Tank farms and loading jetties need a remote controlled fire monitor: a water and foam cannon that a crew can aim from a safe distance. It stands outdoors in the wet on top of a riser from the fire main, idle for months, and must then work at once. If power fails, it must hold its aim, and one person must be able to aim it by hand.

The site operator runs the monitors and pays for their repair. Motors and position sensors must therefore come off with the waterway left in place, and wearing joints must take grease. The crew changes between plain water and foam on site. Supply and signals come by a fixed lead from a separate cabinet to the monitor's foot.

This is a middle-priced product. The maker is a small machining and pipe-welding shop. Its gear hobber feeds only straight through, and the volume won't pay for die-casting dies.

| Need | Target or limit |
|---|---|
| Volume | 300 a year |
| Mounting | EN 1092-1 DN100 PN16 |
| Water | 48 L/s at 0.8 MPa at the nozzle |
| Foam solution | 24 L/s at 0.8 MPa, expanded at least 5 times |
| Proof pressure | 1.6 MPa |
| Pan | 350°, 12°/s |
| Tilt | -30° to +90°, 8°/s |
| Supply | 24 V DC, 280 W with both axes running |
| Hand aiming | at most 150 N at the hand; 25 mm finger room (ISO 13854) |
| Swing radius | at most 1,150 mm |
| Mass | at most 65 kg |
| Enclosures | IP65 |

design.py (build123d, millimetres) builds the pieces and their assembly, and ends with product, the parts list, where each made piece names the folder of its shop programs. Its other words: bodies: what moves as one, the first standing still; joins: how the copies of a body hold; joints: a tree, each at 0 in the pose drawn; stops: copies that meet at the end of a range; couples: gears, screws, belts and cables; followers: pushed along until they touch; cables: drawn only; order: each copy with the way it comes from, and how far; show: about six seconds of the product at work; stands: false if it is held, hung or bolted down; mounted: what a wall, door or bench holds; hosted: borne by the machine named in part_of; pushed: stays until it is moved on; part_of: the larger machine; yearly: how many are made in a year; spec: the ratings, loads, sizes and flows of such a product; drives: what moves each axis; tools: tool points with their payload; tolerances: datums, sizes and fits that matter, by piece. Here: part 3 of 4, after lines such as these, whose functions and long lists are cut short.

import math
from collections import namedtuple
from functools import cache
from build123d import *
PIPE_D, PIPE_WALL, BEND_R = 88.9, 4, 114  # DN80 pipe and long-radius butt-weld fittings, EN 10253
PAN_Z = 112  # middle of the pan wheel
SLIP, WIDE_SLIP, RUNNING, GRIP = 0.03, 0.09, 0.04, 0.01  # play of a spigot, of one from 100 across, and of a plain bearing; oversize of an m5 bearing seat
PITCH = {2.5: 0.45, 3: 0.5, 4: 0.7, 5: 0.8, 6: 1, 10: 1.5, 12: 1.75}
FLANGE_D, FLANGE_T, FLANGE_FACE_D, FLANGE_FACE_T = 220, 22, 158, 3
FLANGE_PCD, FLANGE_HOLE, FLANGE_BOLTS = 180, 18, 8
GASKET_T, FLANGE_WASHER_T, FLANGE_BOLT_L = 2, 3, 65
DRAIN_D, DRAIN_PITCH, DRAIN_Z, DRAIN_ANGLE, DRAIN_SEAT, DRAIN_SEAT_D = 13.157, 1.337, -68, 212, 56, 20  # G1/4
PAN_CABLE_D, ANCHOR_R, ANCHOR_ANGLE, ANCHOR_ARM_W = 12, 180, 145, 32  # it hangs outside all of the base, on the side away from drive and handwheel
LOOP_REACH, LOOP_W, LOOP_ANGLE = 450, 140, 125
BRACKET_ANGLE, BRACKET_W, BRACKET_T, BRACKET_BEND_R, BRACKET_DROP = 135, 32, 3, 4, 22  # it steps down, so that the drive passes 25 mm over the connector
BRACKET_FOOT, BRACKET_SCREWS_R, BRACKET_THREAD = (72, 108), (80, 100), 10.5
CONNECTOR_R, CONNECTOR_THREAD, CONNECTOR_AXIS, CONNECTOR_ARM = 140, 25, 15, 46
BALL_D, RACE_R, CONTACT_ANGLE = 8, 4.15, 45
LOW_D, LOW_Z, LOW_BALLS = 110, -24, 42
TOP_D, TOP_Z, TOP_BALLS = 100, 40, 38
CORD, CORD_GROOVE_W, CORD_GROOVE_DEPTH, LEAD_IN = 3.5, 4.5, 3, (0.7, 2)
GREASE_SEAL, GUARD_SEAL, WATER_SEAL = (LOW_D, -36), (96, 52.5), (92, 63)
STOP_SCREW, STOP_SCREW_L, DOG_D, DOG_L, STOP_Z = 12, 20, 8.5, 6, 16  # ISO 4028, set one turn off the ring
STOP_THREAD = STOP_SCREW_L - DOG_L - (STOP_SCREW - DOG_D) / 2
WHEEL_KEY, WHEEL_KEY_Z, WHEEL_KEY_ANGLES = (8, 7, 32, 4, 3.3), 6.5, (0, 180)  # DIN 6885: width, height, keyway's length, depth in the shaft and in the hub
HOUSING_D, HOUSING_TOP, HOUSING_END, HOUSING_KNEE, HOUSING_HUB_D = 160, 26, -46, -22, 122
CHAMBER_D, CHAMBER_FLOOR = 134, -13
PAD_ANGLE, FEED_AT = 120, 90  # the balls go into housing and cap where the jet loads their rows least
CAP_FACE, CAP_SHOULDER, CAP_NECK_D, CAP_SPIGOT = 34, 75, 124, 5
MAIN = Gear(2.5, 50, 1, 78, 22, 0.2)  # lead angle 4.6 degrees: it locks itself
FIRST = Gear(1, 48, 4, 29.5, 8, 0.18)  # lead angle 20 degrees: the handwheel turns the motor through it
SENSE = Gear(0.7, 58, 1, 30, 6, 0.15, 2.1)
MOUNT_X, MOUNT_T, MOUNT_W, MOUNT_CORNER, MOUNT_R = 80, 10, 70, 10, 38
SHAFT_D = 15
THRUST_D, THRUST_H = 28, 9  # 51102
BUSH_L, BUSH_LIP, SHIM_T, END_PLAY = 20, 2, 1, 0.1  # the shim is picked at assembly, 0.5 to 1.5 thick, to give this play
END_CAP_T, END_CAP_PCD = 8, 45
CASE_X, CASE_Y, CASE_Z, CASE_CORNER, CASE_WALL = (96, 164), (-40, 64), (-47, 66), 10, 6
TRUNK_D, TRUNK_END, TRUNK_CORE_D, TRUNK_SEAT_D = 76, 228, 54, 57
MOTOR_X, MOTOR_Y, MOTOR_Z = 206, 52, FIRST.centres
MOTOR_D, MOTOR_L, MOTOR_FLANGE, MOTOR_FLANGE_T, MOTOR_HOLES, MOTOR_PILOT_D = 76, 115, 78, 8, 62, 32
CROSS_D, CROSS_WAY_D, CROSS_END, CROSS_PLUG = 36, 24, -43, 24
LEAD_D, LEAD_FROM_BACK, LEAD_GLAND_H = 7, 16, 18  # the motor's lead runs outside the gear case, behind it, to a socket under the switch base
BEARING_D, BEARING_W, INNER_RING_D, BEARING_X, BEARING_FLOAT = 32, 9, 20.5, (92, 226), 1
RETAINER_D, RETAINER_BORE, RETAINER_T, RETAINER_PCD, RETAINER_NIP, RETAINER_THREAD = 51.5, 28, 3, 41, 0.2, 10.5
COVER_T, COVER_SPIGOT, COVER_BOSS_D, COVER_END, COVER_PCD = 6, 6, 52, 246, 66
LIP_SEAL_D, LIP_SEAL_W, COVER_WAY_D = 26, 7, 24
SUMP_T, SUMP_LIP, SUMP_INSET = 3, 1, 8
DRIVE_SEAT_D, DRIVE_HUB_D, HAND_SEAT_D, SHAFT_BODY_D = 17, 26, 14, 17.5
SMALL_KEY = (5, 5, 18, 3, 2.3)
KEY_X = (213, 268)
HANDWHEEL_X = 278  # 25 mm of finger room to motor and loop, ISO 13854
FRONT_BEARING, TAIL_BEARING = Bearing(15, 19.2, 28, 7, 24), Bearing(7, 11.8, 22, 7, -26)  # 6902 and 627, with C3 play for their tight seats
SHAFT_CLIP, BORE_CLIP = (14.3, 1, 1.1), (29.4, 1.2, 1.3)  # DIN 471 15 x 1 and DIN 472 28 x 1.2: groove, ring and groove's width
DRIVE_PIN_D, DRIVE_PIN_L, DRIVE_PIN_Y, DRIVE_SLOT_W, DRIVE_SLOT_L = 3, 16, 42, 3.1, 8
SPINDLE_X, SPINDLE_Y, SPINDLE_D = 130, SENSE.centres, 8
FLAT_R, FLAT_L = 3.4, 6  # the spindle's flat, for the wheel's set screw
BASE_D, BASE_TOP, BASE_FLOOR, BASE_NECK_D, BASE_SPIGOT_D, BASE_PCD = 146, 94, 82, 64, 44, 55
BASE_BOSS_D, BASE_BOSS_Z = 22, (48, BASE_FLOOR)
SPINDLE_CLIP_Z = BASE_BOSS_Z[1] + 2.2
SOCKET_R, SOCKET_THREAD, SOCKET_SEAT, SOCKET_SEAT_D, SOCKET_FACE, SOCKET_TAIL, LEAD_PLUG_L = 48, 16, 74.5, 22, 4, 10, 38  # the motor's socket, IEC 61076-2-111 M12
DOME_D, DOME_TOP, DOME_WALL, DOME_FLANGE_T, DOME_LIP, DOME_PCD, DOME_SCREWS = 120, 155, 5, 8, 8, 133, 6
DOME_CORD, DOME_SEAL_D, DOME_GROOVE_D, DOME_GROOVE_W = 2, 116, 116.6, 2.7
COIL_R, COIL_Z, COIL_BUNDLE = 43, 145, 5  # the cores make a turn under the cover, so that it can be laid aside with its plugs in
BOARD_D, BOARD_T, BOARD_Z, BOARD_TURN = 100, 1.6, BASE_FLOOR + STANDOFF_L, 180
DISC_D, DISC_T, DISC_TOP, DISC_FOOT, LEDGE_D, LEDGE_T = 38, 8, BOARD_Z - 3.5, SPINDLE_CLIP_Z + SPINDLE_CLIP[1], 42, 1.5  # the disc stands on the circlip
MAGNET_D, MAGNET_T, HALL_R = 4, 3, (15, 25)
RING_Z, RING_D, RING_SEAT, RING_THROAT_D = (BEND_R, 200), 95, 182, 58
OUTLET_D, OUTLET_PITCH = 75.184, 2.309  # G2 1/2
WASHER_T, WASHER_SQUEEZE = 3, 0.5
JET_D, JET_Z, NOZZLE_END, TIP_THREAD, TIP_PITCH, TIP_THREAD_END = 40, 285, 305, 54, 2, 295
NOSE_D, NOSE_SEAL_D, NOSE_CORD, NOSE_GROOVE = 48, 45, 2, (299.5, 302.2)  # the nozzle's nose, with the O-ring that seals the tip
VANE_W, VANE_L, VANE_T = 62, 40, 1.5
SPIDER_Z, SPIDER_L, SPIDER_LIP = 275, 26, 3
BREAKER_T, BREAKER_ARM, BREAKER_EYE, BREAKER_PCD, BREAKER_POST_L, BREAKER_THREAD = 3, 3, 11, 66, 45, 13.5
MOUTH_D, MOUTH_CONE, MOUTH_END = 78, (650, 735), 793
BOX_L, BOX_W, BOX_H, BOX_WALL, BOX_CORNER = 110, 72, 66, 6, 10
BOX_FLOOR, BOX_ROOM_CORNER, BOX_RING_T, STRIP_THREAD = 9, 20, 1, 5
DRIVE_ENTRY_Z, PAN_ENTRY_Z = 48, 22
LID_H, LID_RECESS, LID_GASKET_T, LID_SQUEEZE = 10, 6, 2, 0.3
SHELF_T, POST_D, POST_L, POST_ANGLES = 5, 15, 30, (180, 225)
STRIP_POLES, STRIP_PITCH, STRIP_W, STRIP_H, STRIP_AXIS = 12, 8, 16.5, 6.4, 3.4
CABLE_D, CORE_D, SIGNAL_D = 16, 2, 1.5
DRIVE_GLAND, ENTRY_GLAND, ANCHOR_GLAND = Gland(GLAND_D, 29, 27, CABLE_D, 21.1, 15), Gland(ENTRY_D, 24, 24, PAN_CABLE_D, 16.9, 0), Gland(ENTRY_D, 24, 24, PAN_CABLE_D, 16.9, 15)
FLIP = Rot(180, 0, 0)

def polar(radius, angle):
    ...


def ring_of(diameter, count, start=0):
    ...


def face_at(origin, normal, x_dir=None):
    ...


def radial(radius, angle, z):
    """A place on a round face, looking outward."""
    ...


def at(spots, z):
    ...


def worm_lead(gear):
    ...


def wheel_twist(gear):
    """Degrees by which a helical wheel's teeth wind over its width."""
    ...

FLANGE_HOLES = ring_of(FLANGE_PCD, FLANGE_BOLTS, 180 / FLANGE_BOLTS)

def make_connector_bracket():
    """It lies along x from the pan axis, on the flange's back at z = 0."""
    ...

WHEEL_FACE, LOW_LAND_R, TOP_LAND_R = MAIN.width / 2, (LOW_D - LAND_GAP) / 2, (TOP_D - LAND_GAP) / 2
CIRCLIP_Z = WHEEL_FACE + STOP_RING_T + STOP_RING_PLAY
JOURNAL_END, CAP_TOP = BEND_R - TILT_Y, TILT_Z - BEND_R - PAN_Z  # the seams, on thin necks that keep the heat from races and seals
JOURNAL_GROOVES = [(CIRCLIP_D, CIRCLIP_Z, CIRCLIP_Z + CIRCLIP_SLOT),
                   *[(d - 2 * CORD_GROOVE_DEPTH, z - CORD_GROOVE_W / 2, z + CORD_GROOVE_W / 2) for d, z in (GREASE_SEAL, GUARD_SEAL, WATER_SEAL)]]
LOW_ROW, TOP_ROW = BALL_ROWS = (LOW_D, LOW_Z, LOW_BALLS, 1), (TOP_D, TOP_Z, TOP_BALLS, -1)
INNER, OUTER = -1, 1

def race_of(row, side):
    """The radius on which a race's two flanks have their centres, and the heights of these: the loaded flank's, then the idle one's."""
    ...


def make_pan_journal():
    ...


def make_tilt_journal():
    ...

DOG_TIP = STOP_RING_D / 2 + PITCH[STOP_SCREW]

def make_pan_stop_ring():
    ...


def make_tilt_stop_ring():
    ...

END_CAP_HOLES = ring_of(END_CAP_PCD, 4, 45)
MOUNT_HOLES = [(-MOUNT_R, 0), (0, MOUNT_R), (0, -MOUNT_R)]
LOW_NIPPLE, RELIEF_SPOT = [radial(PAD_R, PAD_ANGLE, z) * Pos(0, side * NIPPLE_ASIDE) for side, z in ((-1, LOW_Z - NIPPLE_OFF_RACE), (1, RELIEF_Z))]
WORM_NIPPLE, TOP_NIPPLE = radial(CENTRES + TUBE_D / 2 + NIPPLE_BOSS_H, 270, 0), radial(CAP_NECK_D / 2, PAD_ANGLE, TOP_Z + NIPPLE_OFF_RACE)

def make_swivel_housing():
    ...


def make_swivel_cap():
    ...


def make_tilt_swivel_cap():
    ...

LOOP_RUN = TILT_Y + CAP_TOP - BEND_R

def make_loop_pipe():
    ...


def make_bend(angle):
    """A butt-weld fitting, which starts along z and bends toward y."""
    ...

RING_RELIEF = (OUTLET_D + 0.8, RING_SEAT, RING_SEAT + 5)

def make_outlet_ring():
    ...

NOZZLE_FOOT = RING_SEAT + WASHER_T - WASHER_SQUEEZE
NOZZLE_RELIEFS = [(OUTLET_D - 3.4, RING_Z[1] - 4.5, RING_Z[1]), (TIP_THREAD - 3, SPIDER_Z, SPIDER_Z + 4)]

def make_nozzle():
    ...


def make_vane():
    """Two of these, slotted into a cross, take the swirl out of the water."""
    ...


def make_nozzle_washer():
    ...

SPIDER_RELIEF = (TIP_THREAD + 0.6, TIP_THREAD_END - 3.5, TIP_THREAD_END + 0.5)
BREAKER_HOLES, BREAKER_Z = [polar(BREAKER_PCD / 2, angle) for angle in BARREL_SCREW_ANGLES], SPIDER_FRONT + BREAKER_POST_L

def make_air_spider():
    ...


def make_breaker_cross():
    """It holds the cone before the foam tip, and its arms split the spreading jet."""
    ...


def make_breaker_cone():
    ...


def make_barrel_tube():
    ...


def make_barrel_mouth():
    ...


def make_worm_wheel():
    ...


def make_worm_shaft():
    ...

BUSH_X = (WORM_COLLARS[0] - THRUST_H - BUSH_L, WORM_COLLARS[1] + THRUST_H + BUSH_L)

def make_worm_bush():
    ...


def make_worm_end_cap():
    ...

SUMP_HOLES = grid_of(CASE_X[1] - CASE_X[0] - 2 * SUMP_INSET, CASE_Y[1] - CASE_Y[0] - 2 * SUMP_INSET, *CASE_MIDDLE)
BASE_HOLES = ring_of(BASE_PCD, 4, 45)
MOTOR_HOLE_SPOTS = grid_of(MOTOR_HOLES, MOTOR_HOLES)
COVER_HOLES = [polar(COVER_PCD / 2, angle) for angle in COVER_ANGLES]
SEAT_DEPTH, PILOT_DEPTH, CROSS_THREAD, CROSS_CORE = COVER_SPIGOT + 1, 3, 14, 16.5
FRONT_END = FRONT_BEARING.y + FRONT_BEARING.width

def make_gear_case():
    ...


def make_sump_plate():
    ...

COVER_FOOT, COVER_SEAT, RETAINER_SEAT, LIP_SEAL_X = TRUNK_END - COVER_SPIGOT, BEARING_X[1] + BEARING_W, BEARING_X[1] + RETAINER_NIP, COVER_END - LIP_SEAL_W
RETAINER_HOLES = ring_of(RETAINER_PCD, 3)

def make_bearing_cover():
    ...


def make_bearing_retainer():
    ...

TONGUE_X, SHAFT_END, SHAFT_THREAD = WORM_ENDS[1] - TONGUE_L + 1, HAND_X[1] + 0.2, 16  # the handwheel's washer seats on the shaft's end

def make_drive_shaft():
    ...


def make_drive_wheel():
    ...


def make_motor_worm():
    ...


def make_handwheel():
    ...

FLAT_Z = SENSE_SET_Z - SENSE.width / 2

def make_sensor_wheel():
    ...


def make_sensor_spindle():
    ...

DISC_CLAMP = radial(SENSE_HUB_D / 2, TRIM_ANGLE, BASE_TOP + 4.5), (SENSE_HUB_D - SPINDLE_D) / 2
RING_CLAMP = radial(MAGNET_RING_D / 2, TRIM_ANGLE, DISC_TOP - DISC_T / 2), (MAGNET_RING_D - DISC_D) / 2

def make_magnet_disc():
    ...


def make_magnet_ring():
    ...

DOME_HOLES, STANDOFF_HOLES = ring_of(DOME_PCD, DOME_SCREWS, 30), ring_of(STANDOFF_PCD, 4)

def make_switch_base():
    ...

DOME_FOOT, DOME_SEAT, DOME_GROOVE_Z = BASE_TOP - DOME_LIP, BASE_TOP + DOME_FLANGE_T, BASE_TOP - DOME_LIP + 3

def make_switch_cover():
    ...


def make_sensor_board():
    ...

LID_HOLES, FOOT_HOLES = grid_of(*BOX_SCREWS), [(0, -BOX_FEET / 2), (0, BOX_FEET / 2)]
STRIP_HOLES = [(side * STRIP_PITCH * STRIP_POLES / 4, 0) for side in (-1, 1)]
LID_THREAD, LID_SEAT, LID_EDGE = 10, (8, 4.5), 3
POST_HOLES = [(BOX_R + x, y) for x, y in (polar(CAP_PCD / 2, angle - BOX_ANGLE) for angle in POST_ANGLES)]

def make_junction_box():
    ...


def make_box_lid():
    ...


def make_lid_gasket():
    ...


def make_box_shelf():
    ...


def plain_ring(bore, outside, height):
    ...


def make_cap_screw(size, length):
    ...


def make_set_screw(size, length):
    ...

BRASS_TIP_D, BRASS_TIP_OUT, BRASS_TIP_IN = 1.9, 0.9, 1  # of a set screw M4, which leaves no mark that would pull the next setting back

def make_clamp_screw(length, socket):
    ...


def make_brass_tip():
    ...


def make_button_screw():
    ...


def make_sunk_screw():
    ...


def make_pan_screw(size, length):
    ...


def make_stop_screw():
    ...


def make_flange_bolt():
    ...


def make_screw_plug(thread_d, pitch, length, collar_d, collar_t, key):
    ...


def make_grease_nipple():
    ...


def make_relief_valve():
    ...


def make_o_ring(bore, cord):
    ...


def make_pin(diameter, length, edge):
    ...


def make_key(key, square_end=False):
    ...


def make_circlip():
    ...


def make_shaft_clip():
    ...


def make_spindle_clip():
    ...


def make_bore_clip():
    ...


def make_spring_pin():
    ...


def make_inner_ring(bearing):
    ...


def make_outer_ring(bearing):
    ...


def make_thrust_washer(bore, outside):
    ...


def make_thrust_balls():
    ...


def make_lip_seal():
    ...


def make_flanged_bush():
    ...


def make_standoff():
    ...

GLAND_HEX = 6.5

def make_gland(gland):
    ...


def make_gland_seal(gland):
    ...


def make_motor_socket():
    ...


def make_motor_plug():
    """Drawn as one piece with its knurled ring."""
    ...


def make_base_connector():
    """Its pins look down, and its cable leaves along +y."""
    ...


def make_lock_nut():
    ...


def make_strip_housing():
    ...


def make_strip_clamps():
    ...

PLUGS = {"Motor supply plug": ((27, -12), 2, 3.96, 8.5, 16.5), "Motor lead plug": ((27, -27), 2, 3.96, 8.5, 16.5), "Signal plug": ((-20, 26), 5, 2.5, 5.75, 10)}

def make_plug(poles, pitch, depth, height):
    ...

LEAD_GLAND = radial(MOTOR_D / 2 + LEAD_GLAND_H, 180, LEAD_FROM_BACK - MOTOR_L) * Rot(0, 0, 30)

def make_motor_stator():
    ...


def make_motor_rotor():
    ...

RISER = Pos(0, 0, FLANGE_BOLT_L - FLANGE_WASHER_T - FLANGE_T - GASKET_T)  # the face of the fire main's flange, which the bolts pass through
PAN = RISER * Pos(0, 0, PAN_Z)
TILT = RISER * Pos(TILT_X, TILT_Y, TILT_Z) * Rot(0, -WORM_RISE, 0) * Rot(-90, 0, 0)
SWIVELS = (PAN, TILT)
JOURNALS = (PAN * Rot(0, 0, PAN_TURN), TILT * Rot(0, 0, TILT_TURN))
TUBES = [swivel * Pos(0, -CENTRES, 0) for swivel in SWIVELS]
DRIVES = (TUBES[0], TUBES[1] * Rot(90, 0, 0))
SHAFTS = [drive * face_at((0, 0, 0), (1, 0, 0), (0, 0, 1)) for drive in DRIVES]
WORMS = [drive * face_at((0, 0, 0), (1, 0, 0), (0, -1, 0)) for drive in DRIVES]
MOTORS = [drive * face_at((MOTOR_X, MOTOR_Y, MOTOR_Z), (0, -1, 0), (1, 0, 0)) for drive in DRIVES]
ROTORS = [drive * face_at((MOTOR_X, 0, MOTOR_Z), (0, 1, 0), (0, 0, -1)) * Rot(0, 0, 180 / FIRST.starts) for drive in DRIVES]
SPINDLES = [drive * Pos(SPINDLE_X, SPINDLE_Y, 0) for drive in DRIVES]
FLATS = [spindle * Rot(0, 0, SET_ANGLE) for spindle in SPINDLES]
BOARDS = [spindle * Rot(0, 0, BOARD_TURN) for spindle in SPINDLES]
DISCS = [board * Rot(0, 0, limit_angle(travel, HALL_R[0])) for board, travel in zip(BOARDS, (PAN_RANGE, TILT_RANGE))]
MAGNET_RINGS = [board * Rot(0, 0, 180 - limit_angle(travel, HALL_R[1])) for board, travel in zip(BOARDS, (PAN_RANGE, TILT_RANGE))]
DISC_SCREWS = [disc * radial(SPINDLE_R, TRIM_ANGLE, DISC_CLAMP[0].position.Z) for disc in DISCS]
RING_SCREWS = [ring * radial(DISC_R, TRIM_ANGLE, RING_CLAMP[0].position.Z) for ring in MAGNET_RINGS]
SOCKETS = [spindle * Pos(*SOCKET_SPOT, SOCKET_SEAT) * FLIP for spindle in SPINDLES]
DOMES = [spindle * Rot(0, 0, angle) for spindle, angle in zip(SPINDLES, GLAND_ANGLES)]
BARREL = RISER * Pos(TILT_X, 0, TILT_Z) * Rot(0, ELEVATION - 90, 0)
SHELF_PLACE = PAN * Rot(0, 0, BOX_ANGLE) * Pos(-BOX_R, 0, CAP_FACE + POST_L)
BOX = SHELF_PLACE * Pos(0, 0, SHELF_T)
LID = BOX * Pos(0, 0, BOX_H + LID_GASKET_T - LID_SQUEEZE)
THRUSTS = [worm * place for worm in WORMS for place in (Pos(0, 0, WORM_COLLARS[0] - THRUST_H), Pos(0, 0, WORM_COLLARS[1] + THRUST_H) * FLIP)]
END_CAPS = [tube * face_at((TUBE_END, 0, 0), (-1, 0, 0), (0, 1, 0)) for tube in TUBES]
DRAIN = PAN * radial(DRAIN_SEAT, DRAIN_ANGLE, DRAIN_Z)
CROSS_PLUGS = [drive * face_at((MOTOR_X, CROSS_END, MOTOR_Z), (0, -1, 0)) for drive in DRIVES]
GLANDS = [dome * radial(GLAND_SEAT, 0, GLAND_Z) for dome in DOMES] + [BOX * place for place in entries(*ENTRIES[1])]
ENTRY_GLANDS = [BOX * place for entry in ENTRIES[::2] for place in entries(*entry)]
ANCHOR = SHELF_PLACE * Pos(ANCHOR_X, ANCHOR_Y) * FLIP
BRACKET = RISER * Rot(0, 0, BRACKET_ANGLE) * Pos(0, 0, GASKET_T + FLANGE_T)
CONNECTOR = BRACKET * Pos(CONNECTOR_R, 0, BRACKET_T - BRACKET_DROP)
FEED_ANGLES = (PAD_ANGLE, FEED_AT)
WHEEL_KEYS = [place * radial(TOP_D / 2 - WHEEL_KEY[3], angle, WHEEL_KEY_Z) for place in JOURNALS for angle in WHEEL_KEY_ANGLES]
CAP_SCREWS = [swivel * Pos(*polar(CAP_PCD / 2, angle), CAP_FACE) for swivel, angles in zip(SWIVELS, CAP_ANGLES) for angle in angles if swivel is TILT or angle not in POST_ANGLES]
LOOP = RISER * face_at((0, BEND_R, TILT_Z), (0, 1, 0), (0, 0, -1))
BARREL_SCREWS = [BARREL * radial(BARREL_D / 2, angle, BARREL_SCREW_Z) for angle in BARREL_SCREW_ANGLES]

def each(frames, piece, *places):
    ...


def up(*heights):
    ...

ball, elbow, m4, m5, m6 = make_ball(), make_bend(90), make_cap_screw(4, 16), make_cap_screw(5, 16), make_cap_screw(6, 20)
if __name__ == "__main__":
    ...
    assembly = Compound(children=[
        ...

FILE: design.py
        *each([RISER], plain_ring(17, 30, FLANGE_WASHER_T), *at(FLANGE_HOLES, GASKET_T + FLANGE_T)),  # Flange washer
        *each([RISER], make_flange_bolt(), *at(FLANGE_HOLES, GASKET_T + FLANGE_T + FLANGE_WASHER_T)),  # Flange bolt
        BRACKET * make_connector_bracket(),  # Connector bracket-1
        *each([BRACKET], make_cap_screw(5, 12), *[Pos(radius, 0, BRACKET_T) for radius in BRACKET_SCREWS_R]),  # Bracket screw
        CONNECTOR * make_base_connector(),  # Base connector-1
        CONNECTOR * Pos(0, 0, -BRACKET_T) * FLIP * make_lock_nut(),  # Connector nut-1
        JOURNALS[0] * make_pan_journal(),  # Pan journal-1
        JOURNALS[1] * make_tilt_journal(),  # Tilt journal-1
        DRAIN * plain_ring(14, 18, 1.5),  # Drain ring-1
        DRAIN * Pos(0, 0, 1.5) * make_screw_plug(DRAIN_D, DRAIN_PITCH, 12, 18, 3, 6),  # Drain plug-1
        *each(JOURNALS, make_o_ring(GREASE_SEAL[0] - 2 * CORD_GROOVE_DEPTH, CORD), *up(GREASE_SEAL[1])),  # Grease seal
        *each(JOURNALS, make_o_ring(GUARD_SEAL[0] - 2 * CORD_GROOVE_DEPTH, CORD), *up(GUARD_SEAL[1])),  # Guard seal
        *each(JOURNALS, make_o_ring(WATER_SEAL[0] - 2 * CORD_GROOVE_DEPTH, CORD), *up(WATER_SEAL[1])),  # Water seal
        *each(WHEEL_KEYS, make_key(WHEEL_KEY, square_end=True)),  # Wheel key
        *each(JOURNALS, make_worm_wheel()),  # Worm wheel
        JOURNALS[0] * Pos(0, 0, WHEEL_FACE) * make_pan_stop_ring(),  # Pan stop ring-1
        JOURNALS[1] * Pos(0, 0, WHEEL_FACE) * make_tilt_stop_ring(),  # Tilt stop ring-1
        *each(JOURNALS, make_circlip(), *up(CIRCLIP_Z)),  # Wheel circlip
        *each(SWIVELS, make_swivel_housing()),  # Swivel housing
        PAN * make_swivel_cap(),  # Swivel cap-1
        TILT * make_tilt_swivel_cap(),  # Tilt swivel cap-1
        *each(CAP_SCREWS, m6),  # Cap screw
        *each(SWIVELS, ball, *[place for (d, z, count, _), angle in zip(BALL_ROWS, FEED_ANGLES) for place in at(ring_of(d, count, angle), z)]),  # Race ball
        *each(SWIVELS, make_set_screw(10, 20), radial((LOW_D + BALL_D) / 2 + 20.3, PAD_ANGLE, LOW_Z)),  # Housing ball plug
        *each(SWIVELS, make_set_screw(10, 8), radial((TOP_D + BALL_D) / 2 + 8.3, FEED_AT, TOP_Z)),  # Cap ball plug
        *each(SWIVELS, make_stop_screw(), radial(DOG_TIP + STOP_SCREW_L, PAD_ANGLE, STOP_Z)),  # Stop screw
        *each(SWIVELS, make_grease_nipple(), LOW_NIPPLE, WORM_NIPPLE, TOP_NIPPLE),  # Grease nipple
        *each(SWIVELS, make_relief_valve(), RELIEF_SPOT),  # Relief valve
        *each(WORMS, make_worm_shaft()),  # Worm shaft
        *each(THRUSTS, make_thrust_washer(SHAFT_D + 1, THRUST_D)),  # Thrust housing washer
        *each(THRUSTS, make_thrust_balls(), *up(THRUST_H / 2)),  # Thrust balls
        *each(THRUSTS, make_thrust_washer(SHAFT_D, THRUST_D - 0.2), Pos(0, 0, THRUST_H) * FLIP),  # Thrust shaft washer
        *each(WORMS, make_worm_bush(), Pos(0, 0, BUSH_X[0]), Pos(0, 0, BUSH_X[1]) * FLIP),  # Worm bush
        *each(WORMS, plain_ring(25, 35, SHIM_T), *up(BUSH_X[0] - SHIM_T)),  # Worm shim
        *each(END_CAPS, make_worm_end_cap()),  # Worm end cap
        *each(END_CAPS, m4, *at(END_CAP_HOLES, END_CAP_T)),  # End cap screw
        PAN * Pos(0, 0, CAP_TOP) * elbow,  # Loop elbow-1
        LOOP * make_loop_pipe(),  # Loop pipe-1
        LOOP * Pos(0, 0, LOOP_RUN) * make_bend(180),  # Loop return-1
        BARREL * Pos(0, 0, BEND_R) * Rot(0, 180, 0) * elbow,  # Outlet elbow-1
        BARREL * make_outlet_ring(),  # Outlet ring-1
        BARREL * Pos(0, 0, RING_SEAT - WASHER_SQUEEZE / 2) * make_nozzle_washer(),  # Nozzle washer-1
        *each([BARREL * Pos(0, 0, RING_SEAT + VANE_L / 2)], make_vane(), *[turn * Pos(0, 0, -VANE_T / 2) for turn in (Rot(90, 0, 0), Rot(0, 0, 90) * Rot(-90, 0, 0))]),  # Vane
        BARREL * make_nozzle(),  # Nozzle-1
        BARREL * Pos(0, 0, sum(NOSE_GROOVE) / 2) * make_o_ring(NOSE_SEAL_D, NOSE_CORD),  # Tip seal-1
        BARREL * make_air_spider(),  # Air spider-1
        *each([BARREL], plain_ring(4.3, 8, BREAKER_POST_L), *at(BREAKER_HOLES, BREAKER_Z - BREAKER_POST_L)),  # Breaker post
        BARREL * Pos(0, 0, BREAKER_Z) * make_breaker_cross(),  # Breaker cross-1
        BARREL * Pos(0, 0, BREAKER_Z) * make_breaker_cone(),  # Breaker cone-1
        BARREL * Pos(0, 0, BREAKER_Z + BREAKER_T) * make_cap_screw(4, 12),  # Cone screw-1
        *each([BARREL], make_cap_screw(4, 60), *at(BREAKER_HOLES, BREAKER_Z + BREAKER_T)),  # Breaker screw
        BARREL * make_barrel_tube(),  # Barrel tube-1
        BARREL * Pos(0, 0, MOUTH_END) * FLIP * make_barrel_mouth(),  # Barrel mouth-1
        *each(BARREL_SCREWS, make_button_screw()),  # Barrel screw
        *each(DRIVES, make_gear_case()),  # Gear case
        *each(TUBES, m6, *[face_at((MOUNT_X - MOUNT_T, y, z), (-1, 0, 0)) for y, z in MOUNT_HOLES]),  # Mount screw
        *each(DRIVES, make_sump_plate(), *up(CASE_Z[0] - SUMP_T)),  # Sump plate
        *each(DRIVES, m5, *[place * FLIP for place in at(SUMP_HOLES, CASE_Z[0] - SUMP_T)]),  # Sump screw
        *each(SHAFTS, make_drive_shaft()),  # Drive shaft
        *each(SHAFTS, make_key(SMALL_KEY), *[radial(d / 2 - SMALL_KEY[3], 0, z) for d, z in zip((DRIVE_SEAT_D, HAND_SEAT_D), KEY_X)]),  # Shaft key
        *each(SHAFTS, make_drive_wheel(), *up(MOTOR_X)),  # Drive wheel
        *each(SHAFTS, plain_ring(SHAFT_D, INNER_RING_D, BEARING_W), *up(*BEARING_X)),  # Shaft bearing inner
        *each(SHAFTS, plain_ring(INNER_RING_D + 0.5, BEARING_D, BEARING_W), *up(*BEARING_X)),  # Shaft bearing outer
        *each(SHAFTS, make_bearing_cover()),  # Bearing cover
        *each(SHAFTS, make_bearing_retainer(), *up(BEARING_X[1] - RETAINER_T)),  # Bearing retainer
        *each(SHAFTS, make_cap_screw(4, 12), *[place * FLIP for place in at(RETAINER_HOLES, BEARING_X[1] - RETAINER_T)]),  # Retainer screw
        *each(SHAFTS, plain_ring(SHAFT_D + 0.1, 21, SHIM_T), *up(COVER_SEAT)),  # Shaft shim
        *each(SHAFTS, make_shaft_clip(), *up(COVER_SEAT + SHIM_T)),  # Drive circlip
        *each(SHAFTS, make_lip_seal(), Pos(0, 0, COVER_END) * FLIP),  # Lip seal
        *each(SHAFTS, m5, *at(COVER_HOLES, TRUNK_END + COVER_T)),  # Cover screw
        *each(SHAFTS, make_handwheel(), *up(HANDWHEEL_X)),  # Handwheel
        *each(SHAFTS, plain_ring(5.3, 20, 1.5), *up(SHAFT_END)),  # Handwheel washer
        *each(SHAFTS, m5, *up(SHAFT_END + 1.5)),  # Handwheel screw
        *each(MOTORS, make_motor_stator()),  # Motor stator
        *each(ROTORS, make_motor_rotor(), Pos(0, 0, MOTOR_Y) * FLIP),  # Motor rotor
        *each(MOTORS, m5, *[place * FLIP for place in at(MOTOR_HOLE_SPOTS, -MOTOR_FLANGE_T)]),  # Motor screw
        *each(ROTORS, make_motor_worm()),  # Motor worm
        *each(ROTORS, make_spring_pin(), radial(DRIVE_PIN_L / 2, 0, DRIVE_PIN_Y)),  # Drive pin
        *each(ROTORS, make_inner_ring(FRONT_BEARING), *up(FRONT_BEARING.y)),  # Front bearing inner
        *each(ROTORS, make_outer_ring(FRONT_BEARING), *up(FRONT_BEARING.y)),  # Front bearing outer
        *each(ROTORS, make_shaft_clip(), *up(FRONT_BEARING.y - SHAFT_CLIP[1])),  # Shaft circlip
        *each(ROTORS, make_bore_clip(), *up(FRONT_END)),  # Bore circlip
        *each(ROTORS, make_inner_ring(TAIL_BEARING), *up(TAIL_BEARING.y)),  # Tail bearing inner
        *each(ROTORS, make_outer_ring(TAIL_BEARING), *up(TAIL_BEARING.y)),  # Tail bearing outer
        *each(CROSS_PLUGS, plain_ring(CROSS_PLUG, 29, 2)),  # Case plug ring
        *each(CROSS_PLUGS, make_screw_plug(CROSS_PLUG, 1.5, 14, 29, 4, 12), *up(2)),  # Case plug
        *each(FLATS, make_set_screw(4, 5), radial(FLAT_R + 5, 0, FLAT_Z)),  # Set screw
        *each(FLATS, make_sensor_wheel(), *up(-SENSE.width / 2)),  # Sensor wheel
        *each(FLATS, make_sensor_spindle()),  # Sensor spindle
        *each(SPINDLES, make_switch_base()),  # Switch base
        *each(SPINDLES, make_flanged_bush(), Pos(0, 0, BASE_BOSS_Z[0]) * FLIP, *up(BASE_BOSS_Z[1])),  # Spindle bush

        *each(FLATS, make_spindle_clip(), *up(SPINDLE_CLIP_Z)),  # Spindle circlip
        *each(SPINDLES, make_cap_screw(5, 25), *at(BASE_HOLES, BASE_FLOOR)),  # Base screw
        *each(SOCKETS, make_motor_socket()),  # Motor socket
        *each(SOCKETS, make_motor_plug(), *up(SOCKET_FACE)),  # Motor plug
        *each(DISCS, make_magnet_disc()),  # Magnet disc
        *each(DISC_SCREWS, make_clamp_screw(DISC_CLAMP[1], 1.5)),  # Disc screw
        *each(DISC_SCREWS, make_brass_tip()),  # Disc screw tip
        *each(MAGNET_RINGS, make_magnet_ring()),  # Magnet ring
        *each(RING_SCREWS, make_clamp_screw(RING_CLAMP[1], 2.5)),  # Ring screw
        *each(RING_SCREWS, make_brass_tip()),  # Ring screw tip
        *each(SPINDLES, make_pin(SPINDLE_D - 0.1, MAGNET_T, 0.2), *up(DISC_TOP - MAGNET_T)),  # Angle magnet
        *each([carrier * Pos(r, 0, DISC_TOP - MAGNET_T) for pair in zip(DISCS, MAGNET_RINGS) for carrier, r in zip(pair, HALL_R)], make_pin(MAGNET_D, MAGNET_T, 0.2)),  # Limit magnet
        *each(SPINDLES, make_standoff(), *at(STANDOFF_HOLES, BASE_FLOOR)),  # Standoff
        *each(BOARDS, make_sensor_board(), *up(BOARD_Z)),  # Sensor board
        *each(SPINDLES, make_pan_screw(3, 6), *at(STANDOFF_HOLES, BOARD_Z + BOARD_T)),  # Board screw
        *each(BOARDS, make_plug(*PLUGS["Motor supply plug"][1:]), Pos(*PLUGS["Motor supply plug"][0], BOARD_Z + BOARD_T)),  # Motor supply plug
        *each(BOARDS, make_plug(*PLUGS["Motor lead plug"][1:]), Pos(*PLUGS["Motor lead plug"][0], BOARD_Z + BOARD_T)),  # Motor lead plug
        *each(BOARDS, make_plug(*PLUGS["Signal plug"][1:]), Pos(*PLUGS["Signal plug"][0], BOARD_Z + BOARD_T)),  # Signal plug
        *each(DOMES, make_switch_cover()),  # Switch cover
        *each(DOMES, make_o_ring(DOME_SEAL_D, DOME_CORD), *up(DOME_GROOVE_Z + DOME_GROOVE_W / 2)),  # Cover seal
        *each(DOMES, m5, *at(DOME_HOLES, DOME_SEAT)),  # Switch cover screw
        *each(GLANDS, make_gland(DRIVE_GLAND)),  # Cable gland
        *each(GLANDS, make_gland_seal(DRIVE_GLAND), *up(GLAND_HEX)),  # Gland seal
        *each([SHELF_PLACE], plain_ring(6.4, POST_D, POST_L), *at(POST_HOLES, -POST_L)),  # Shelf post
        SHELF_PLACE * make_box_shelf(),  # Box shelf-1
        *each([SHELF_PLACE], make_sunk_screw(), *at(POST_HOLES, SHELF_T - 0.08)),  # Shelf screw
        ANCHOR * make_gland(ANCHOR_GLAND),  # Anchor gland-1
        ANCHOR * Pos(0, 0, GLAND_HEX) * make_gland_seal(ANCHOR_GLAND),  # Anchor seal-1
        BOX * make_junction_box(),  # Junction box-1
        *each([BOX], plain_ring(5.1, 9, BOX_RING_T), *at(FOOT_HOLES, BOX_FLOOR)),  # Box ring
        *each([BOX], m5, *at(FOOT_HOLES, BOX_FLOOR + BOX_RING_T)),  # Box screw
        BOX * Pos(0, 0, BOX_FLOOR) * make_strip_housing(),  # Terminal strip-1
        BOX * Pos(0, 0, BOX_FLOOR) * make_strip_clamps(),  # Terminal clamps-1
        *each([BOX], make_pan_screw(2.5, 10), *at(STRIP_HOLES, BOX_FLOOR + STRIP_H)),  # Strip screw
        *each(ENTRY_GLANDS, make_gland(ENTRY_GLAND)),  # Entry gland
        *each(ENTRY_GLANDS, make_gland_seal(ENTRY_GLAND), *up(GLAND_HEX)),  # Entry seal
        *each(ENTRY_GLANDS[:2], make_pin(PAN_CABLE_D + 1, ENTRY_GLAND.height - 4, 1), *up(2)),  # Gland plug
        BOX * Pos(0, 0, BOX_H - LID_SQUEEZE / 2) * make_lid_gasket(),  # Lid gasket-1
        LID * make_box_lid(),  # Box lid-1
        *each([LID], m4, *at(LID_HOLES, LID_H - LID_SEAT[1])),  # Lid screw
    ])


# Helpers for the product's description
def spot(frame, x=0, y=0, z=0):
    return [round(v, 3) for v in (frame * Pos(x, y, z)).position]


def way(frame, x=0, y=0, z=0):
    return [round(v, 6) for v in (frame * Pos(x, y, z)).position - frame.position]


def named(k, *kinds):
    """The copies that belong to joint k (0 pan, 1 tilt); a kind is a name, or a name and its count in each joint."""
    kinds = [(kind, 1) if isinstance(kind, str) else kind for kind in kinds]
    return [f"{name}-{k * count + n + 1}" for name, count in kinds for n in range(count)]


def series(name, first, last):
    return [f"{name}-{n}" for n in range(first, last + 1)]


def put(copies, direction, travel, **more):
    return {"put": [copies] if isinstance(copies, str) else copies, "from": direction, "travel": travel, **more}


def group(name, first, *steps):
    return {"group": name, "steps": [{"put": [first] if isinstance(first, str) else first}, *steps]}


def feed_balls(k, row):
    """The balls of one row go in at the plug hole and roll to their places, the farthest first."""
    count, swivel, out = BALL_ROWS[row][2], SWIVELS[k], way(SWIVELS[k], *polar(1, FEED_ANGLES[row]))
    balls = named(k, ("Race ball", LOW_BALLS + TOP_BALLS))[row * LOW_BALLS:][:count]
    rolls = sorted((((n * 360 / count + 180) % 360 - 180, ball) for n, ball in enumerate(balls)), key=lambda roll: -abs(roll[0]))
    return [*[put(ball, out, 40, turn={"at": spot(swivel), "axis": way(swivel, z=1), "angle": -angle}) for angle, ball in rolls[:-1]], put(balls[0], out, 40),
            put(named(k, ("Housing ball plug", "Cap ball plug")[row]), out, 30)]


def swivel_steps(k):
    """From the bare journal to the swivel that is ready for its cap."""
    top, pad, out, back = way(SWIVELS[k], z=1), way(SWIVELS[k], *polar(1, PAD_ANGLE)), way(TUBES[k], x=1), way(TUBES[k], x=-1)
    thrust = lambda end: [named(k, (f"Thrust {part}", 2))[end] for part in ("shaft washer", "balls", "housing washer")]
    bushes, nipples = named(k, ("Worm bush", 2)), named(k, ("Grease nipple", 3))
    return [put(named(k, "Grease seal"), top, 110), *[put(f"Wheel key-{n + 1}", way(WHEEL_KEYS[n], z=1), 10) for n in (2 * k, 2 * k + 1)], put(named(k, "Swivel housing"), top, 120),
            *feed_balls(k, 0), put([nipples[0], *named(k, "Relief valve")], pad, 15), put(nipples[1], way(SWIVELS[k], y=-1), 15),
            put(named(k, "Worm wheel"), top, 85), put(("Pan stop ring-1", "Tilt stop ring-1")[k], top, 65),
            put(named(k, "Wheel circlip"), top, 60), put(named(k, "Stop screw"), pad, 30), put(named(k, "Guard seal"), top, 25), put(named(k, "Water seal"), top, 15),
            put(named(k, "Worm shaft"), back, 160, lead=worm_lead(MAIN), at=spot(TUBES[k])),
            put(thrust(1), out, 50), put(bushes[1], out, 40), put(thrust(0), back, 40), put(bushes[0], back, 30), put(named(k, "Worm shim"), back, 10), put(named(k, "Worm end cap"), back, 10),
            put(named(k, ("End cap screw", 4)), back, 20)]


def top_row(k):
    return [*feed_balls(k, 1), put(named(k, ("Grease nipple", 3))[2], way(SWIVELS[k] * TOP_NIPPLE, z=1), 15)]


def drive_group(k):
    """One drive, built on the bench. Its worm is screwed into mesh once the throated wheel is in."""
    (x, y, z), (minus_x, minus_y, minus_z) = [[way(DRIVES[k], **{axis: sign}) for axis in "xyz"] for sign in (1, -1)]
    one, name = lambda kind: named(k, kind)[0], ("pan", "tilt")[k]
    bearing = lambda end: [named(k, (f"Shaft bearing {ring}", 2))[end] for ring in ("inner", "outer")]
    keys, bushes, magnets = named(k, ("Shaft key", 2)), named(k, ("Spindle bush", 2)), named(k, ("Limit magnet", 2))
    return group(
        f"{name} drive", one("Gear case"),
        group(f"{name} cover", one("Bearing cover"), put(bearing(1), minus_x, 20), put(one("Bearing retainer"), minus_x, 10), put(named(k, ("Retainer screw", 3)), minus_x, 20)),
        group(f"{name} shaft", one("Drive shaft"), put(keys[0], z, 10), put(one("Drive wheel"), x, 90), put(bearing(0), minus_x, 30), put(f"@{name} cover", x, 75),
              put(one("Shaft shim"), x, 60), put(one("Drive circlip"), x, 60), put(one("Lip seal"), x, 55)),
        put(f"@{name} shaft", x, 175), put(named(k, ("Cover screw", 3)), x, 20),
        group(f"{name} motor worm", one("Motor worm"), put(named(k, "Front bearing inner", "Front bearing outer"), minus_y, 60), put(one("Shaft circlip"), minus_y, 55)),
        put(f"@{name} motor worm", y, 85, lead=worm_lead(FIRST), at=spot(ROTORS[k])), put(one("Bore circlip"), y, 25),
        put(named(k, "Tail bearing inner", "Tail bearing outer"), minus_y, 30), put(one("Case plug ring"), minus_y, 5), put(one("Case plug"), minus_y, 20),
        group(f"{name} motor", named(k, "Motor stator", "Motor rotor"), put(one("Drive pin"), way(ROTORS[k], x=1), 15)), put(f"@{name} motor", y, 30), put(named(k, ("Motor screw", 4)), y, 20),
        put(keys[1], z, 10), put(one("Handwheel"), x, 45), put(one("Handwheel washer"), x, 5), put(one("Handwheel screw"), x, 20),
        group(f"{name} spindle", one("Sensor spindle"), put(one("Sensor wheel"), minus_z, 20), put(one("Set screw"), way(FLATS[k], x=1), 8)),
        put(f"@{name} spindle", z, 75, lead=360 * SENSE.width / wheel_twist(SENSE), at=spot(SPINDLES[k])),
        group(f"{name} base", one("Switch base"), put(bushes[0], minus_z, 15), put(bushes[1], z, 15), put(one("Motor socket"), minus_z, 15)),
        put(f"@{name} base", z, 70), put(named(k, ("Base screw", 4)), z, 30), put(one("Spindle circlip"), way(FLATS[k], y=1), 12), put(one("Motor plug"), minus_z, 10),
        group(f"{name} disc", one("Magnet disc"), put([one("Angle magnet"), magnets[0]], z, 6)), put(f"@{name} disc", z, 35),
        put(named(k, "Disc screw", "Disc screw tip"), way(DISC_SCREWS[k], z=1), 8),
        group(f"{name} ring", one("Magnet ring"), put(magnets[1], z, 6)), put(f"@{name} ring", z, 12), put(named(k, "Ring screw", "Ring screw tip"), way(RING_SCREWS[k], z=1), 12),
        put(named(k, ("Standoff", 4)), z, 15),
        group(f"{name} board", one("Sensor board"), put(named(k, *PLUGS), z, 10)), put(f"@{name} board", z, 10), put(named(k, ("Board screw", 4)), z, 10),
        put(one("Sump plate"), minus_z, 10), put(named(k, ("Sump screw", 4)), minus_z, 20))


def fit_drive(k):
    """The drive is coupled with its switch cover off, which goes on once the limits have been set."""
    name, z = ("pan", "tilt")[k], way(DRIVES[k], z=1)
    return [drive_group(k), put(f"@{name} drive", way(TUBES[k], x=1), 30), put(named(k, ("Mount screw", 3)), way(TUBES[k], x=-1), 22),
            group(f"{name} dome", named(k, "Switch cover"), put(named(k, "Cover seal"), way(DRIVES[k], z=-1), 10), put(named(k, "Cable gland", "Gland seal"), way(GLANDS[k], z=1), 15)),
            put(f"@{name} dome", z, 50), put(named(k, ("Switch cover screw", DOME_SCREWS)), z, 20)]


def on_journal(k):
    return named(k, "Grease seal", "Guard seal", "Water seal", ("Wheel key", 2), "Worm wheel", "Wheel circlip")


def on_shaft(k):
    return named(k, "Worm shaft", ("Thrust shaft washer", 2), "Drive shaft", ("Shaft key", 2), "Drive wheel", ("Shaft bearing inner", 2), "Shaft shim", "Drive circlip",
                 "Handwheel", "Handwheel washer", "Handwheel screw")


def on_rotor(k):
    return named(k, "Motor rotor", "Drive pin", "Motor worm", "Front bearing inner", "Shaft circlip", "Tail bearing inner")


def on_spindle(k):
    return named(k, "Sensor spindle", "Sensor wheel", "Set screw", "Spindle circlip", "Magnet disc", "Disc screw", "Disc screw tip", "Magnet ring", "Ring screw", "Ring screw tip", "Angle magnet", ("Limit magnet", 2))


def on_turret(k):
    return named(k, "Swivel housing", ("Race ball", LOW_BALLS + TOP_BALLS), "Housing ball plug", "Cap ball plug", "Stop screw", ("Grease nipple", 3), "Relief valve", ("Thrust housing washer", 2),
                 ("Thrust balls", 2), ("Worm bush", 2), "Worm shim", "Worm end cap", ("End cap screw", 4), "Gear case", ("Mount screw", 3), "Sump plate", ("Sump screw", 4), ("Shaft bearing outer", 2),
                 "Bearing cover", "Bearing retainer", ("Retainer screw", 3), "Lip seal", ("Cover screw", 3), "Motor stator", ("Motor screw", 4), "Front bearing outer", "Bore circlip",
                 "Tail bearing outer", "Case plug ring", "Case plug", "Switch base", ("Spindle bush", 2), ("Base screw", 4), "Motor socket", "Motor plug", ("Standoff", 4), "Sensor board",
                 ("Board screw", 4), *PLUGS, "Switch cover", "Cover seal",
                 ("Switch cover screw", DOME_SCREWS), ("Cable gland", 2), ("Gland seal", 2), "Shelf post", "Shelf screw", "Box ring", "Box screw", "Strip screw", ("Lid screw", 2))


def joins_of(k):
    one = lambda kind: named(k, kind)[0]
    presses = [(one("Drive shaft"), named(k, ("Shaft bearing inner", 2))), (one("Motor worm"), named(k, "Front bearing inner", "Tail bearing inner")), (one("Motor rotor"), named(k, "Drive pin")),
               (one("Bearing cover"), named(k, "Lip seal")), (one("Switch base"), named(k, ("Spindle bush", 2)))]
    clips = [("Wheel circlip", ("Pan journal-1", "Tilt journal-1")[k]), ("Drive circlip", one("Drive shaft")), ("Shaft circlip", one("Motor worm")), ("Bore circlip", one("Gear case")),
             ("Spindle circlip", one("Sensor spindle"))]
    magnets = zip(named(k, "Angle magnet", ("Limit magnet", 2)), ("Magnet disc", "Magnet disc", "Magnet ring"))
    return [*[[copy, host, "press"] for host, copies in presses for copy in copies], *[[one(clip), host, "snap"] for clip, host in clips],
            *[[magnet, one(carrier), "glue"] for magnet, carrier in magnets], *[[plug, one("Sensor board"), "solder"] for plug in named(k, *PLUGS)]]


def gear_train(k):
    """The three shafts of a drive, as joints, and the worm gears that tie them to the swivel."""
    name, one = ("pan", "tilt")[k], lambda kind: named(k, kind)[0]
    joints = [{"name": f"{name} {shaft}", "type": "hinge", "on": "turret", "moves": f"{name} {shaft}", "at": spot(frame, z=z), "axis": way(frame, z=1)}
              for shaft, frame, z in (("worm", SHAFTS[k], 0), ("rotor", ROTORS[k], MOTOR_Y), ("spindle", SPINDLES[k], BASE_FLOOR))]
    couples = [{"follows": f"{name} worm", "drive": name, "ratio": (1, -1)[k] * MAIN.teeth / MAIN.starts, "between": [one("Worm shaft"), one("Worm wheel")]},
               {"follows": f"{name} rotor", "drive": f"{name} worm", "ratio": FIRST.teeth / FIRST.starts, "between": [one("Motor worm"), one("Drive wheel")]},
               {"follows": f"{name} spindle", "drive": f"{name} worm", "ratio": -SENSE.starts / SENSE.teeth, "between": [one("Sensor wheel"), one("Drive shaft")]}]
    return joints, couples


def cable(diameter, finish, corners, bend=3.5, base_below=0):
    """A cable along corners, which are rounded to bend times its diameter where the legs leave room; what lies lower than base_below stays with the base."""
    spots = [Vector(*corner) for corner in corners]
    runs = [b - a for a, b in zip(spots, spots[1:])]
    legs = [0, *(bend * diameter * math.tan(math.radians(a.get_angle(b)) / 2) for a, b in zip(runs, runs[1:])), 0]
    room = [min(1, run.length / (a + b + 0.01)) for run, a, b in zip(runs, legs, legs[1:])]
    through = [(spots[0], runs[0])]
    for k in range(1, len(runs)):
        back, on, leg = runs[k - 1].normalized(), runs[k].normalized(), legs[k] * min(room[k - 1], room[k])
        half = math.radians(back.get_angle(on)) / 2
        through += [(spots[k] - back * leg, back), (spots[k] + (on - back).normalized() * leg * math.tan(half / 2), back + on), (spots[k] + on * leg, on)]
    through.append((spots[-1], runs[-1]))
    through = [here for here, after in zip(through, through[1:] + [None]) if not after or (after[0] - here[0]).length > 0.5]
    return {"d": diameter, "finish": finish,
            "through": [["base" if place.Z < base_below else "turret", [round(v, 2) for v in place], [round(v, 4) for v in heading.normalized()]] for place, heading in through]}


DOWN, UP = [0, 0, -1], [0, 0, 1]
# Each drive cable: how far past its two glands it turns, and its corners between
DRIVE_CABLE_WAYS = ((65, 55), [(20, 160, 215), (-215, 160, 200)]), ((50, 62), [(-217, 72, 425), (-140, 48, 325)])
CORES = [(CORE_D, f"{colour} plastic") for colour in ("red", "black")] + [(SIGNAL_D, f"{colour} plastic") for colour in ("brown", "blue", "white", "yellow", "green")]
# The terminal of each core, counted along the strip: two for the motor, then 24 V, 0 V, one limit, the angle and the other limit
TERMINALS = ((0, 1, 4, 5, 6, 7, 8), (2, 3, 4, 5, 9, 10, 11))


def drive_cable(k):
    reaches, corners = DRIVE_CABLE_WAYS[k]
    ends = [[spot(gland, z=z) for z in (-6, DRIVE_GLAND.height + DRIVE_GLAND.sleeve + reach)] for gland, reach in zip((GLANDS[k], GLANDS[3 - k]), reaches)]
    return cable(CABLE_D, "black rubber", [*ends[0], *(spot(RISER, *corner) for corner in corners), *ends[1][::-1]])


def pan_cable():
    """From the box over the shelf's arm, down through the anchor, and round the loop to the base's connector."""
    deck, level = PAN_CABLE_D, spot(CONNECTOR, z=CONNECTOR_AXIS)[2]
    on_turret = [spot(ENTRY_GLANDS[2], z=-6), spot(ENTRY_GLANDS[2], z=45), spot(ANCHOR, z=-58)]
    on_deck = [(*polar(ANCHOR_R, ANCHOR_ANGLE), deck), *[spot(Rot(0, 0, LOOP_ANGLE), LOOP_REACH, side * LOOP_W / 2, deck) for side in (-1, 1)]]
    to_connector = [(*spot(CONNECTOR, 0, CONNECTOR_ARM + 50)[:2], level), spot(CONNECTOR, 0, CONNECTOR_ARM - 12, CONNECTOR_AXIS)]
    return cable(PAN_CABLE_D, "black rubber", [*on_turret, *on_deck, *to_connector], base_below=PAN_Z)


def motor_lead(k):
    """It dips under its plug, so that rain drips off."""
    gland = MOTORS[k] * LEAD_GLAND
    return cable(LEAD_D, "black rubber", [spot(gland, z=-LEAD_GLAND_H - 5), spot(gland, z=40), *[spot(SOCKETS[k], z=SOCKET_FACE + LEAD_PLUG_L + z) for z in (36, -10)]])


def into_plug(k, name, pole, z):
    (x, y), poles, pitch, _, height = PLUGS[name]
    return [spot(BOARDS[k], x + (pole - (poles - 1) / 2) * pitch, y, level) for level in (z, BOARD_Z + BOARD_T + height - 5)]


def into_strip(terminal, side, *heights):
    x = (terminal - (STRIP_POLES - 1) / 2) * STRIP_PITCH
    return [*[spot(BOX, x, side * (STRIP_W / 2 + 8), z) for z in (*heights, BOX_FLOOR + STRIP_AXIS)], spot(BOX, x, side * 2, BOX_FLOOR + STRIP_AXIS)]


def drive_wires(k):
    """The leads of the motor's socket, through the board's notch, and both ends of the drive cable's cores; under the cover these make one turn."""
    wires = []
    for pole, side in enumerate((-1, 1)):
        rise = [spot(SOCKETS[k], side * CORE_D, 0, z) for z in (2 - SOCKET_TAIL, SOCKET_SEAT - COIL_Z + COIL_BUNDLE)]
        wires.append(cable(*CORES[pole], [*rise, *into_plug(k, "Motor lead plug", pole, COIL_Z - COIL_BUNDLE)]))
    for n, (core, place, (out, high), terminal) in enumerate(zip(CORES, ring_of(9, len(CORES)), ring_of(COIL_BUNDLE, len(CORES)), TERMINALS[k])):
        plug = ("Motor supply plug", n) if n < 2 else ("Signal plug", n - 2)
        coil = [spot(DOMES[k], *polar(COIL_R + out, angle), COIL_Z + high) for angle in range(45, 361, 45)]
        wires.append(cable(*core, [spot(GLANDS[k], *place, -6), spot(GLANDS[k], *place, -20), *coil, *into_plug(k, *plug, COIL_Z + high)]))
        wires.append(cable(*core, [spot(GLANDS[3 - k], *place, -6), spot(GLANDS[3 - k], *place, -16), *into_strip(terminal, -1, DRIVE_ENTRY_Z - 10 + place[1])]))
    return wires


def pan_wires():
    cores = {terminal: core for terminals in TERMINALS for terminal, core in zip(terminals, CORES)}
    return [cable(*cores[terminal], [spot(ENTRY_GLANDS[2], *place, -6), spot(ENTRY_GLANDS[2], *place, -14), *into_strip(terminal, 1)]) for terminal, place in enumerate(ring_of(8, STRIP_POLES))]


RED, GREY, BRIGHT, STAINLESS = "#d4141c paint", "#d2d2c4 paint", "stainless steel", "stainless steel 304"


def made(name, material, finish, *threads):
    return {name: {"folder": name.lower().replace(" ", "_"), "material": material, "finish": finish, **({"threads": list(threads)} if threads else {})}}


def bought(names, what, material, finish, grams=None, *threads):
    entry = {"bought": what, "material": material, "finish": finish, **({"grams": grams} if grams else {}), **({"threads": list(threads)} if threads else {})}
    return {name: entry for name in ([names] if isinstance(names, str) else names)}


def thread(male, diameter, pitch, z0, z1):
    return {"male": male, "d": diameter, "pitch": pitch, "from": [0, 0, z0], "to": [0, 0, z1]}


def gland_pieces(body, seal, gland, grams):
    what = f"nickel-plated gland M{gland.thread} x 1.5 for a {gland.cable} mm cable{', with strain relief clamp' * bool(gland.sleeve)}, IP68"
    return {**bought(body, what, "brass", "nickel", grams[0], thread(True, gland.thread, 1.5, 0, -8)), **bought(seal, what, "rubber NBR", "black rubber", grams[1])}


def clamp_pieces(name, length, grams):
    what = f"set screw with brass tip M4 x {length:g}, socket 2"
    return {**bought(name, what, "steel, 45H", "blackened steel", grams, thread(True, 4, PITCH[4], BRASS_TIP_OUT, length)), **bought(f"{name} tip", what, "brass", "brass", 0.046)}


def fits(seat, rounds, faces=()):
    """seat: a point on the face that the piece rests on; rounds: diameter, height, band and roughness of each; faces: a point on each, and how closely it is placed."""
    return {"general": "ISO 2768-mK", "datums": [list(seat)],
            "features": [*({"at": [0, 0, z], "d": round(d, 3), "size": size, "ra": ra} for d, z, size, ra in rounds), *({"at": list(point), "place": place} for point, place in faces)]}


def placed(point, diameter, size, position=None, ra=1.6):
    """A bore or spigot by a point on its axis, and the zone in which this lies."""
    return {"at": list(point), "d": round(diameter, 3), "size": size, "ra": ra, **({"position": position} if position else {})}


def race_fit(row, side):
    """A race's floor; its loaded flank is gauged over a ball from the datum face, to the same 0.02."""
    radius, *heights = race_of(row, side)
    return 2 * (radius + side * RACE_R), sum(heights) / 2, [-0.02, 0.02], 0.8


LIGHT_PRESS = [0, 0.008]  # the band of a seat for a 6002
JOURNAL_FITS = [(TOP_D - WIDE_SLIP, -WHEEL_FACE + 1, "h8", 1.6), *[race_fit(row, INNER) for row in BALL_ROWS], *[(d, (z0 + z1) / 2, "h9", 1.6) for d, z0, z1 in JOURNAL_GROOVES[1:]]]
CAP_FITS = [(CHAMBER_D - WIDE_SLIP, HOUSING_TOP - CAP_SPIGOT / 2, "h8", 1.6), race_fit(TOP_ROW, OUTER), (*GUARD_SEAL, "H8", 0.8), (*WATER_SEAL, "H8", 0.8)]
# Both worm centres of the gear case are held from the cover's face and seat, which are turned with the inner bearing's seat
CASE_FITS = {"general": "ISO 2768-mK", "datums": [[TRUNK_END, TRUNK_D / 2 - 3, -5], [TRUNK_END - SEAT_DEPTH / 2, 0, -TRUNK_SEAT_D / 2], [MOTOR_X, MOTOR_Y, MOTOR_Z + MOTOR_PILOT_D]],
             "features": [placed((TRUNK_END - SEAT_DEPTH / 2, 0, 0), TRUNK_SEAT_D, "H7"), placed((BEARING_X[0] + BEARING_W / 2, 0, 0), BEARING_D, "H7", 0.04),
                          *[placed((MOTOR_X, bearing.y + bearing.width / 2, MOTOR_Z), bearing.outside, "H7", 0.04) for bearing in (FRONT_BEARING, TAIL_BEARING)],
                          placed((SPINDLE_X, SPINDLE_Y, CASE_Z[1] - 2), BASE_SPIGOT_D, "H7", 0.06)]}
COVER_FITS = {"general": "ISO 2768-mK", "datums": [[TRUNK_D / 2 - 3, 0, TRUNK_END], [(TRUNK_SEAT_D - SLIP) / 2, 0, TRUNK_END - COVER_SPIGOT / 2]],
              "features": [placed((0, 0, TRUNK_END - COVER_SPIGOT / 2), TRUNK_SEAT_D - SLIP, "js7"), placed((0, 0, COVER_SEAT - BEARING_W / 2), BEARING_D, "H7", 0.03),
                           placed((0, 0, COVER_END - LIP_SEAL_W / 2), LIP_SEAL_D, "H8"), {"at": [BEARING_D / 2 - 2, 0, COVER_SEAT], "place": 0.03},
                           {"at": [0, RETAINER_PCD / 2, RETAINER_SEAT], "place": 0.03}]}
WATERWAY = ("Swivel cap-1", "Loop elbow-1", "Loop pipe-1", "Loop return-1", "Tilt swivel cap-1")
THRUST = "axial ball bearing, 15 x 28 x 9, 10.6 kN"
MOTOR = "rare-earth permanent magnet DC motor 76 x 115, square flange, 8 mm shaft with a cross hole, 24 V, 100 W, 1200 rpm, 0.8 N m, IP65, with its lead"
STRIP = "screw terminal strip, 12 ways at 8 mm, for 2.5 mm2, 24 A"
ALONG_BARREL = way(BARREL, z=1)

product = {
    "name": "Remote controlled fire monitor",
    "yearly": 300,
    "part_of": "fire main",
    "stands": False,
    "mounted": ["Flange gasket-1", *series("Flange bolt", 1, FLANGE_BOLTS)],  # the bolts pass through the fire main's flange, and take nuts under it
    "pieces": {
        **made("Inlet flange", STAINLESS, RED), **made("Pan journal", STAINLESS, RED), **made("Tilt journal", STAINLESS, RED), **made("Swivel housing", STAINLESS, RED),
        **made("Swivel cap", STAINLESS, RED), **made("Tilt swivel cap", STAINLESS, RED), **made("Loop pipe", STAINLESS, RED),
        **made("Pan stop ring", STAINLESS, BRIGHT), **made("Tilt stop ring", STAINLESS, BRIGHT), **made("Breaker cross", STAINLESS, BRIGHT), **made("Breaker cone", STAINLESS, BRIGHT),
        **made("Bearing retainer", STAINLESS, BRIGHT), **made("Connector bracket", STAINLESS, BRIGHT), **made("Magnet ring", "aluminium 6061-T6", "aluminium"),
        **made("Outlet ring", STAINLESS, RED, thread(False, OUTLET_D, OUTLET_PITCH, RING_Z[1], RING_RELIEF[2])),
        **made("Nozzle", STAINLESS, BRIGHT, thread(True, OUTLET_D, OUTLET_PITCH, NOZZLE_FOOT, NOZZLE_RELIEFS[0][1]), thread(True, TIP_THREAD, TIP_PITCH, TIP_THREAD_END, NOZZLE_RELIEFS[1][2])),
        **made("Vane", STAINLESS, BRIGHT), **made("Nozzle washer", "rubber EPDM", "black rubber"),
        **made("Air spider", "aluminium 6061-T6", "black anodised aluminium", thread(False, TIP_THREAD, TIP_PITCH, SPIDER_Z, SPIDER_RELIEF[1])),
        **made("Barrel tube", "aluminium 6061-T6", RED), **made("Barrel mouth", "aluminium 5052-H32", RED),
        **made("Worm shaft", "stainless steel 420", BRIGHT), **made("Worm bush", "phosphor bronze", "bronze"), **made("Worm end cap", STAINLESS, RED),
        **made("Gear case", "aluminium A356", RED), **made("Sump plate", "aluminium 5052-H32", RED), **made("Bearing cover", "aluminium 6061-T6", RED),
        **made("Drive shaft", "stainless steel 420", BRIGHT), **made("Motor worm", "alloy steel 42CrMo4", "steel"),
        **made("Handwheel", "aluminium A356", RED), **made("Sensor wheel", "brass C360", "brass"), **made("Sensor spindle", "stainless steel 303", BRIGHT),
        **made("Magnet disc", "aluminium 6061-T6", "aluminium"), **made("Switch base", "aluminium A356", RED), **made("Switch cover", "aluminium A356", RED), **made("Sensor board", "FR4", "green"),
        **made("Junction box", "aluminium 6061-T6", GREY), **made("Box lid", "aluminium 6061-T6", GREY), **made("Lid gasket", "rubber EPDM", "black rubber"), **made("Box shelf", STAINLESS, BRIGHT),
        **bought(["Loop elbow", "Outlet elbow"], "butt-weld elbow 90 degrees, long radius, DN80, 88.9 x 4, R114, EN 10253", STAINLESS, RED, 1510),
        **bought("Loop return", "butt-weld return 180 degrees, long radius, DN80, 88.9 x 4, R114, EN 10253", STAINLESS, RED, 3020),
        # The shop's hobber only feeds straight through, so the two throated wheels come from a gear maker's range, bored and keywayed
        **bought("Worm wheel", "throated worm wheel, module 2.5, 50 teeth, for a right-hand worm 31 with 1 start, CuSn12, bore 100 H8, two keyways 8", "phosphor bronze", "bronze", 900),
        **bought("Drive wheel", "throated worm wheel, module 1, 48 teeth, for a right-hand worm 11 with 4 starts, CuSn12, bore 17 H7, keyway 5, hub's end 20 +-0.03 from the throat",
                 "phosphor bronze", "bronze", 150),
        **bought("Flange gasket", "fibre flange gasket EN 1514-1 DN100 PN16, 115 x 162 x 2", "fibre", "dark grey plastic", 36),
        "Flange bolt": {"bought": "ISO4017 M16x65", "material": STAINLESS, "finish": "blackened steel", "hosted": True},
        **bought("Flange washer", "ISO7089 M16", STAINLESS, "blackened steel"),
        **bought("Drain plug", "screw plug DIN908 G1/4, stainless, hexagon socket 6", STAINLESS, RED, 16, thread(True, DRAIN_D, DRAIN_PITCH, -2, -12)),
        **bought("Drain ring", "sealing ring DIN 7603 14 x 18 x 1.5, copper", "copper", "copper", 1.3),
        **bought("Case plug", "screw plug DIN908 M24x1.5, stainless, hexagon socket 12", STAINLESS, RED, 60, thread(True, CROSS_PLUG, 1.5, -2.25, -14)),
        **bought("Case plug ring", "sealing ring DIN 7603 24 x 29 x 2, aluminium", "aluminium", "aluminium", 1.1),
        **bought("Stop screw", "set screw with dog point ISO 4028 M12 x 20, 45H, zinc flake, thread lock", "steel", "zinc steel", 13, thread(True, STOP_SCREW, PITCH[STOP_SCREW], 0, -STOP_THREAD)),
        **bought("Grease seal", "ORING 104x3.5", "rubber NBR", "black rubber"), **bought("Guard seal", "ORING 90x3.5", "rubber NBR", "black rubber"),
        **bought("Water seal", "ORING 86x3.5", "rubber NBR", "black rubber"), **bought("Cover seal", "ORING 116x2", "rubber NBR", "black rubber"),
        **bought("Tip seal", "ORING 45x2", "rubber NBR", "black rubber"),
        **bought("Lip seal", "rotary shaft seal 15 x 26 x 7, type A, nbr", "rubber NBR", "black rubber", 5.5),
        **bought("Wheel key", "parallel key DIN6885 AB 8 x 7 x 28, stainless", STAINLESS, BRIGHT, 12), **bought("Shaft key", "parallel key DIN6885 A 5 x 5 x 18, stainless", STAINLESS, BRIGHT, 3.3),
        **bought("Wheel circlip", "shaft circlip DIN 471 100 x 3, groove 96.5 x 3.15", "spring steel", "blackened steel", 51),
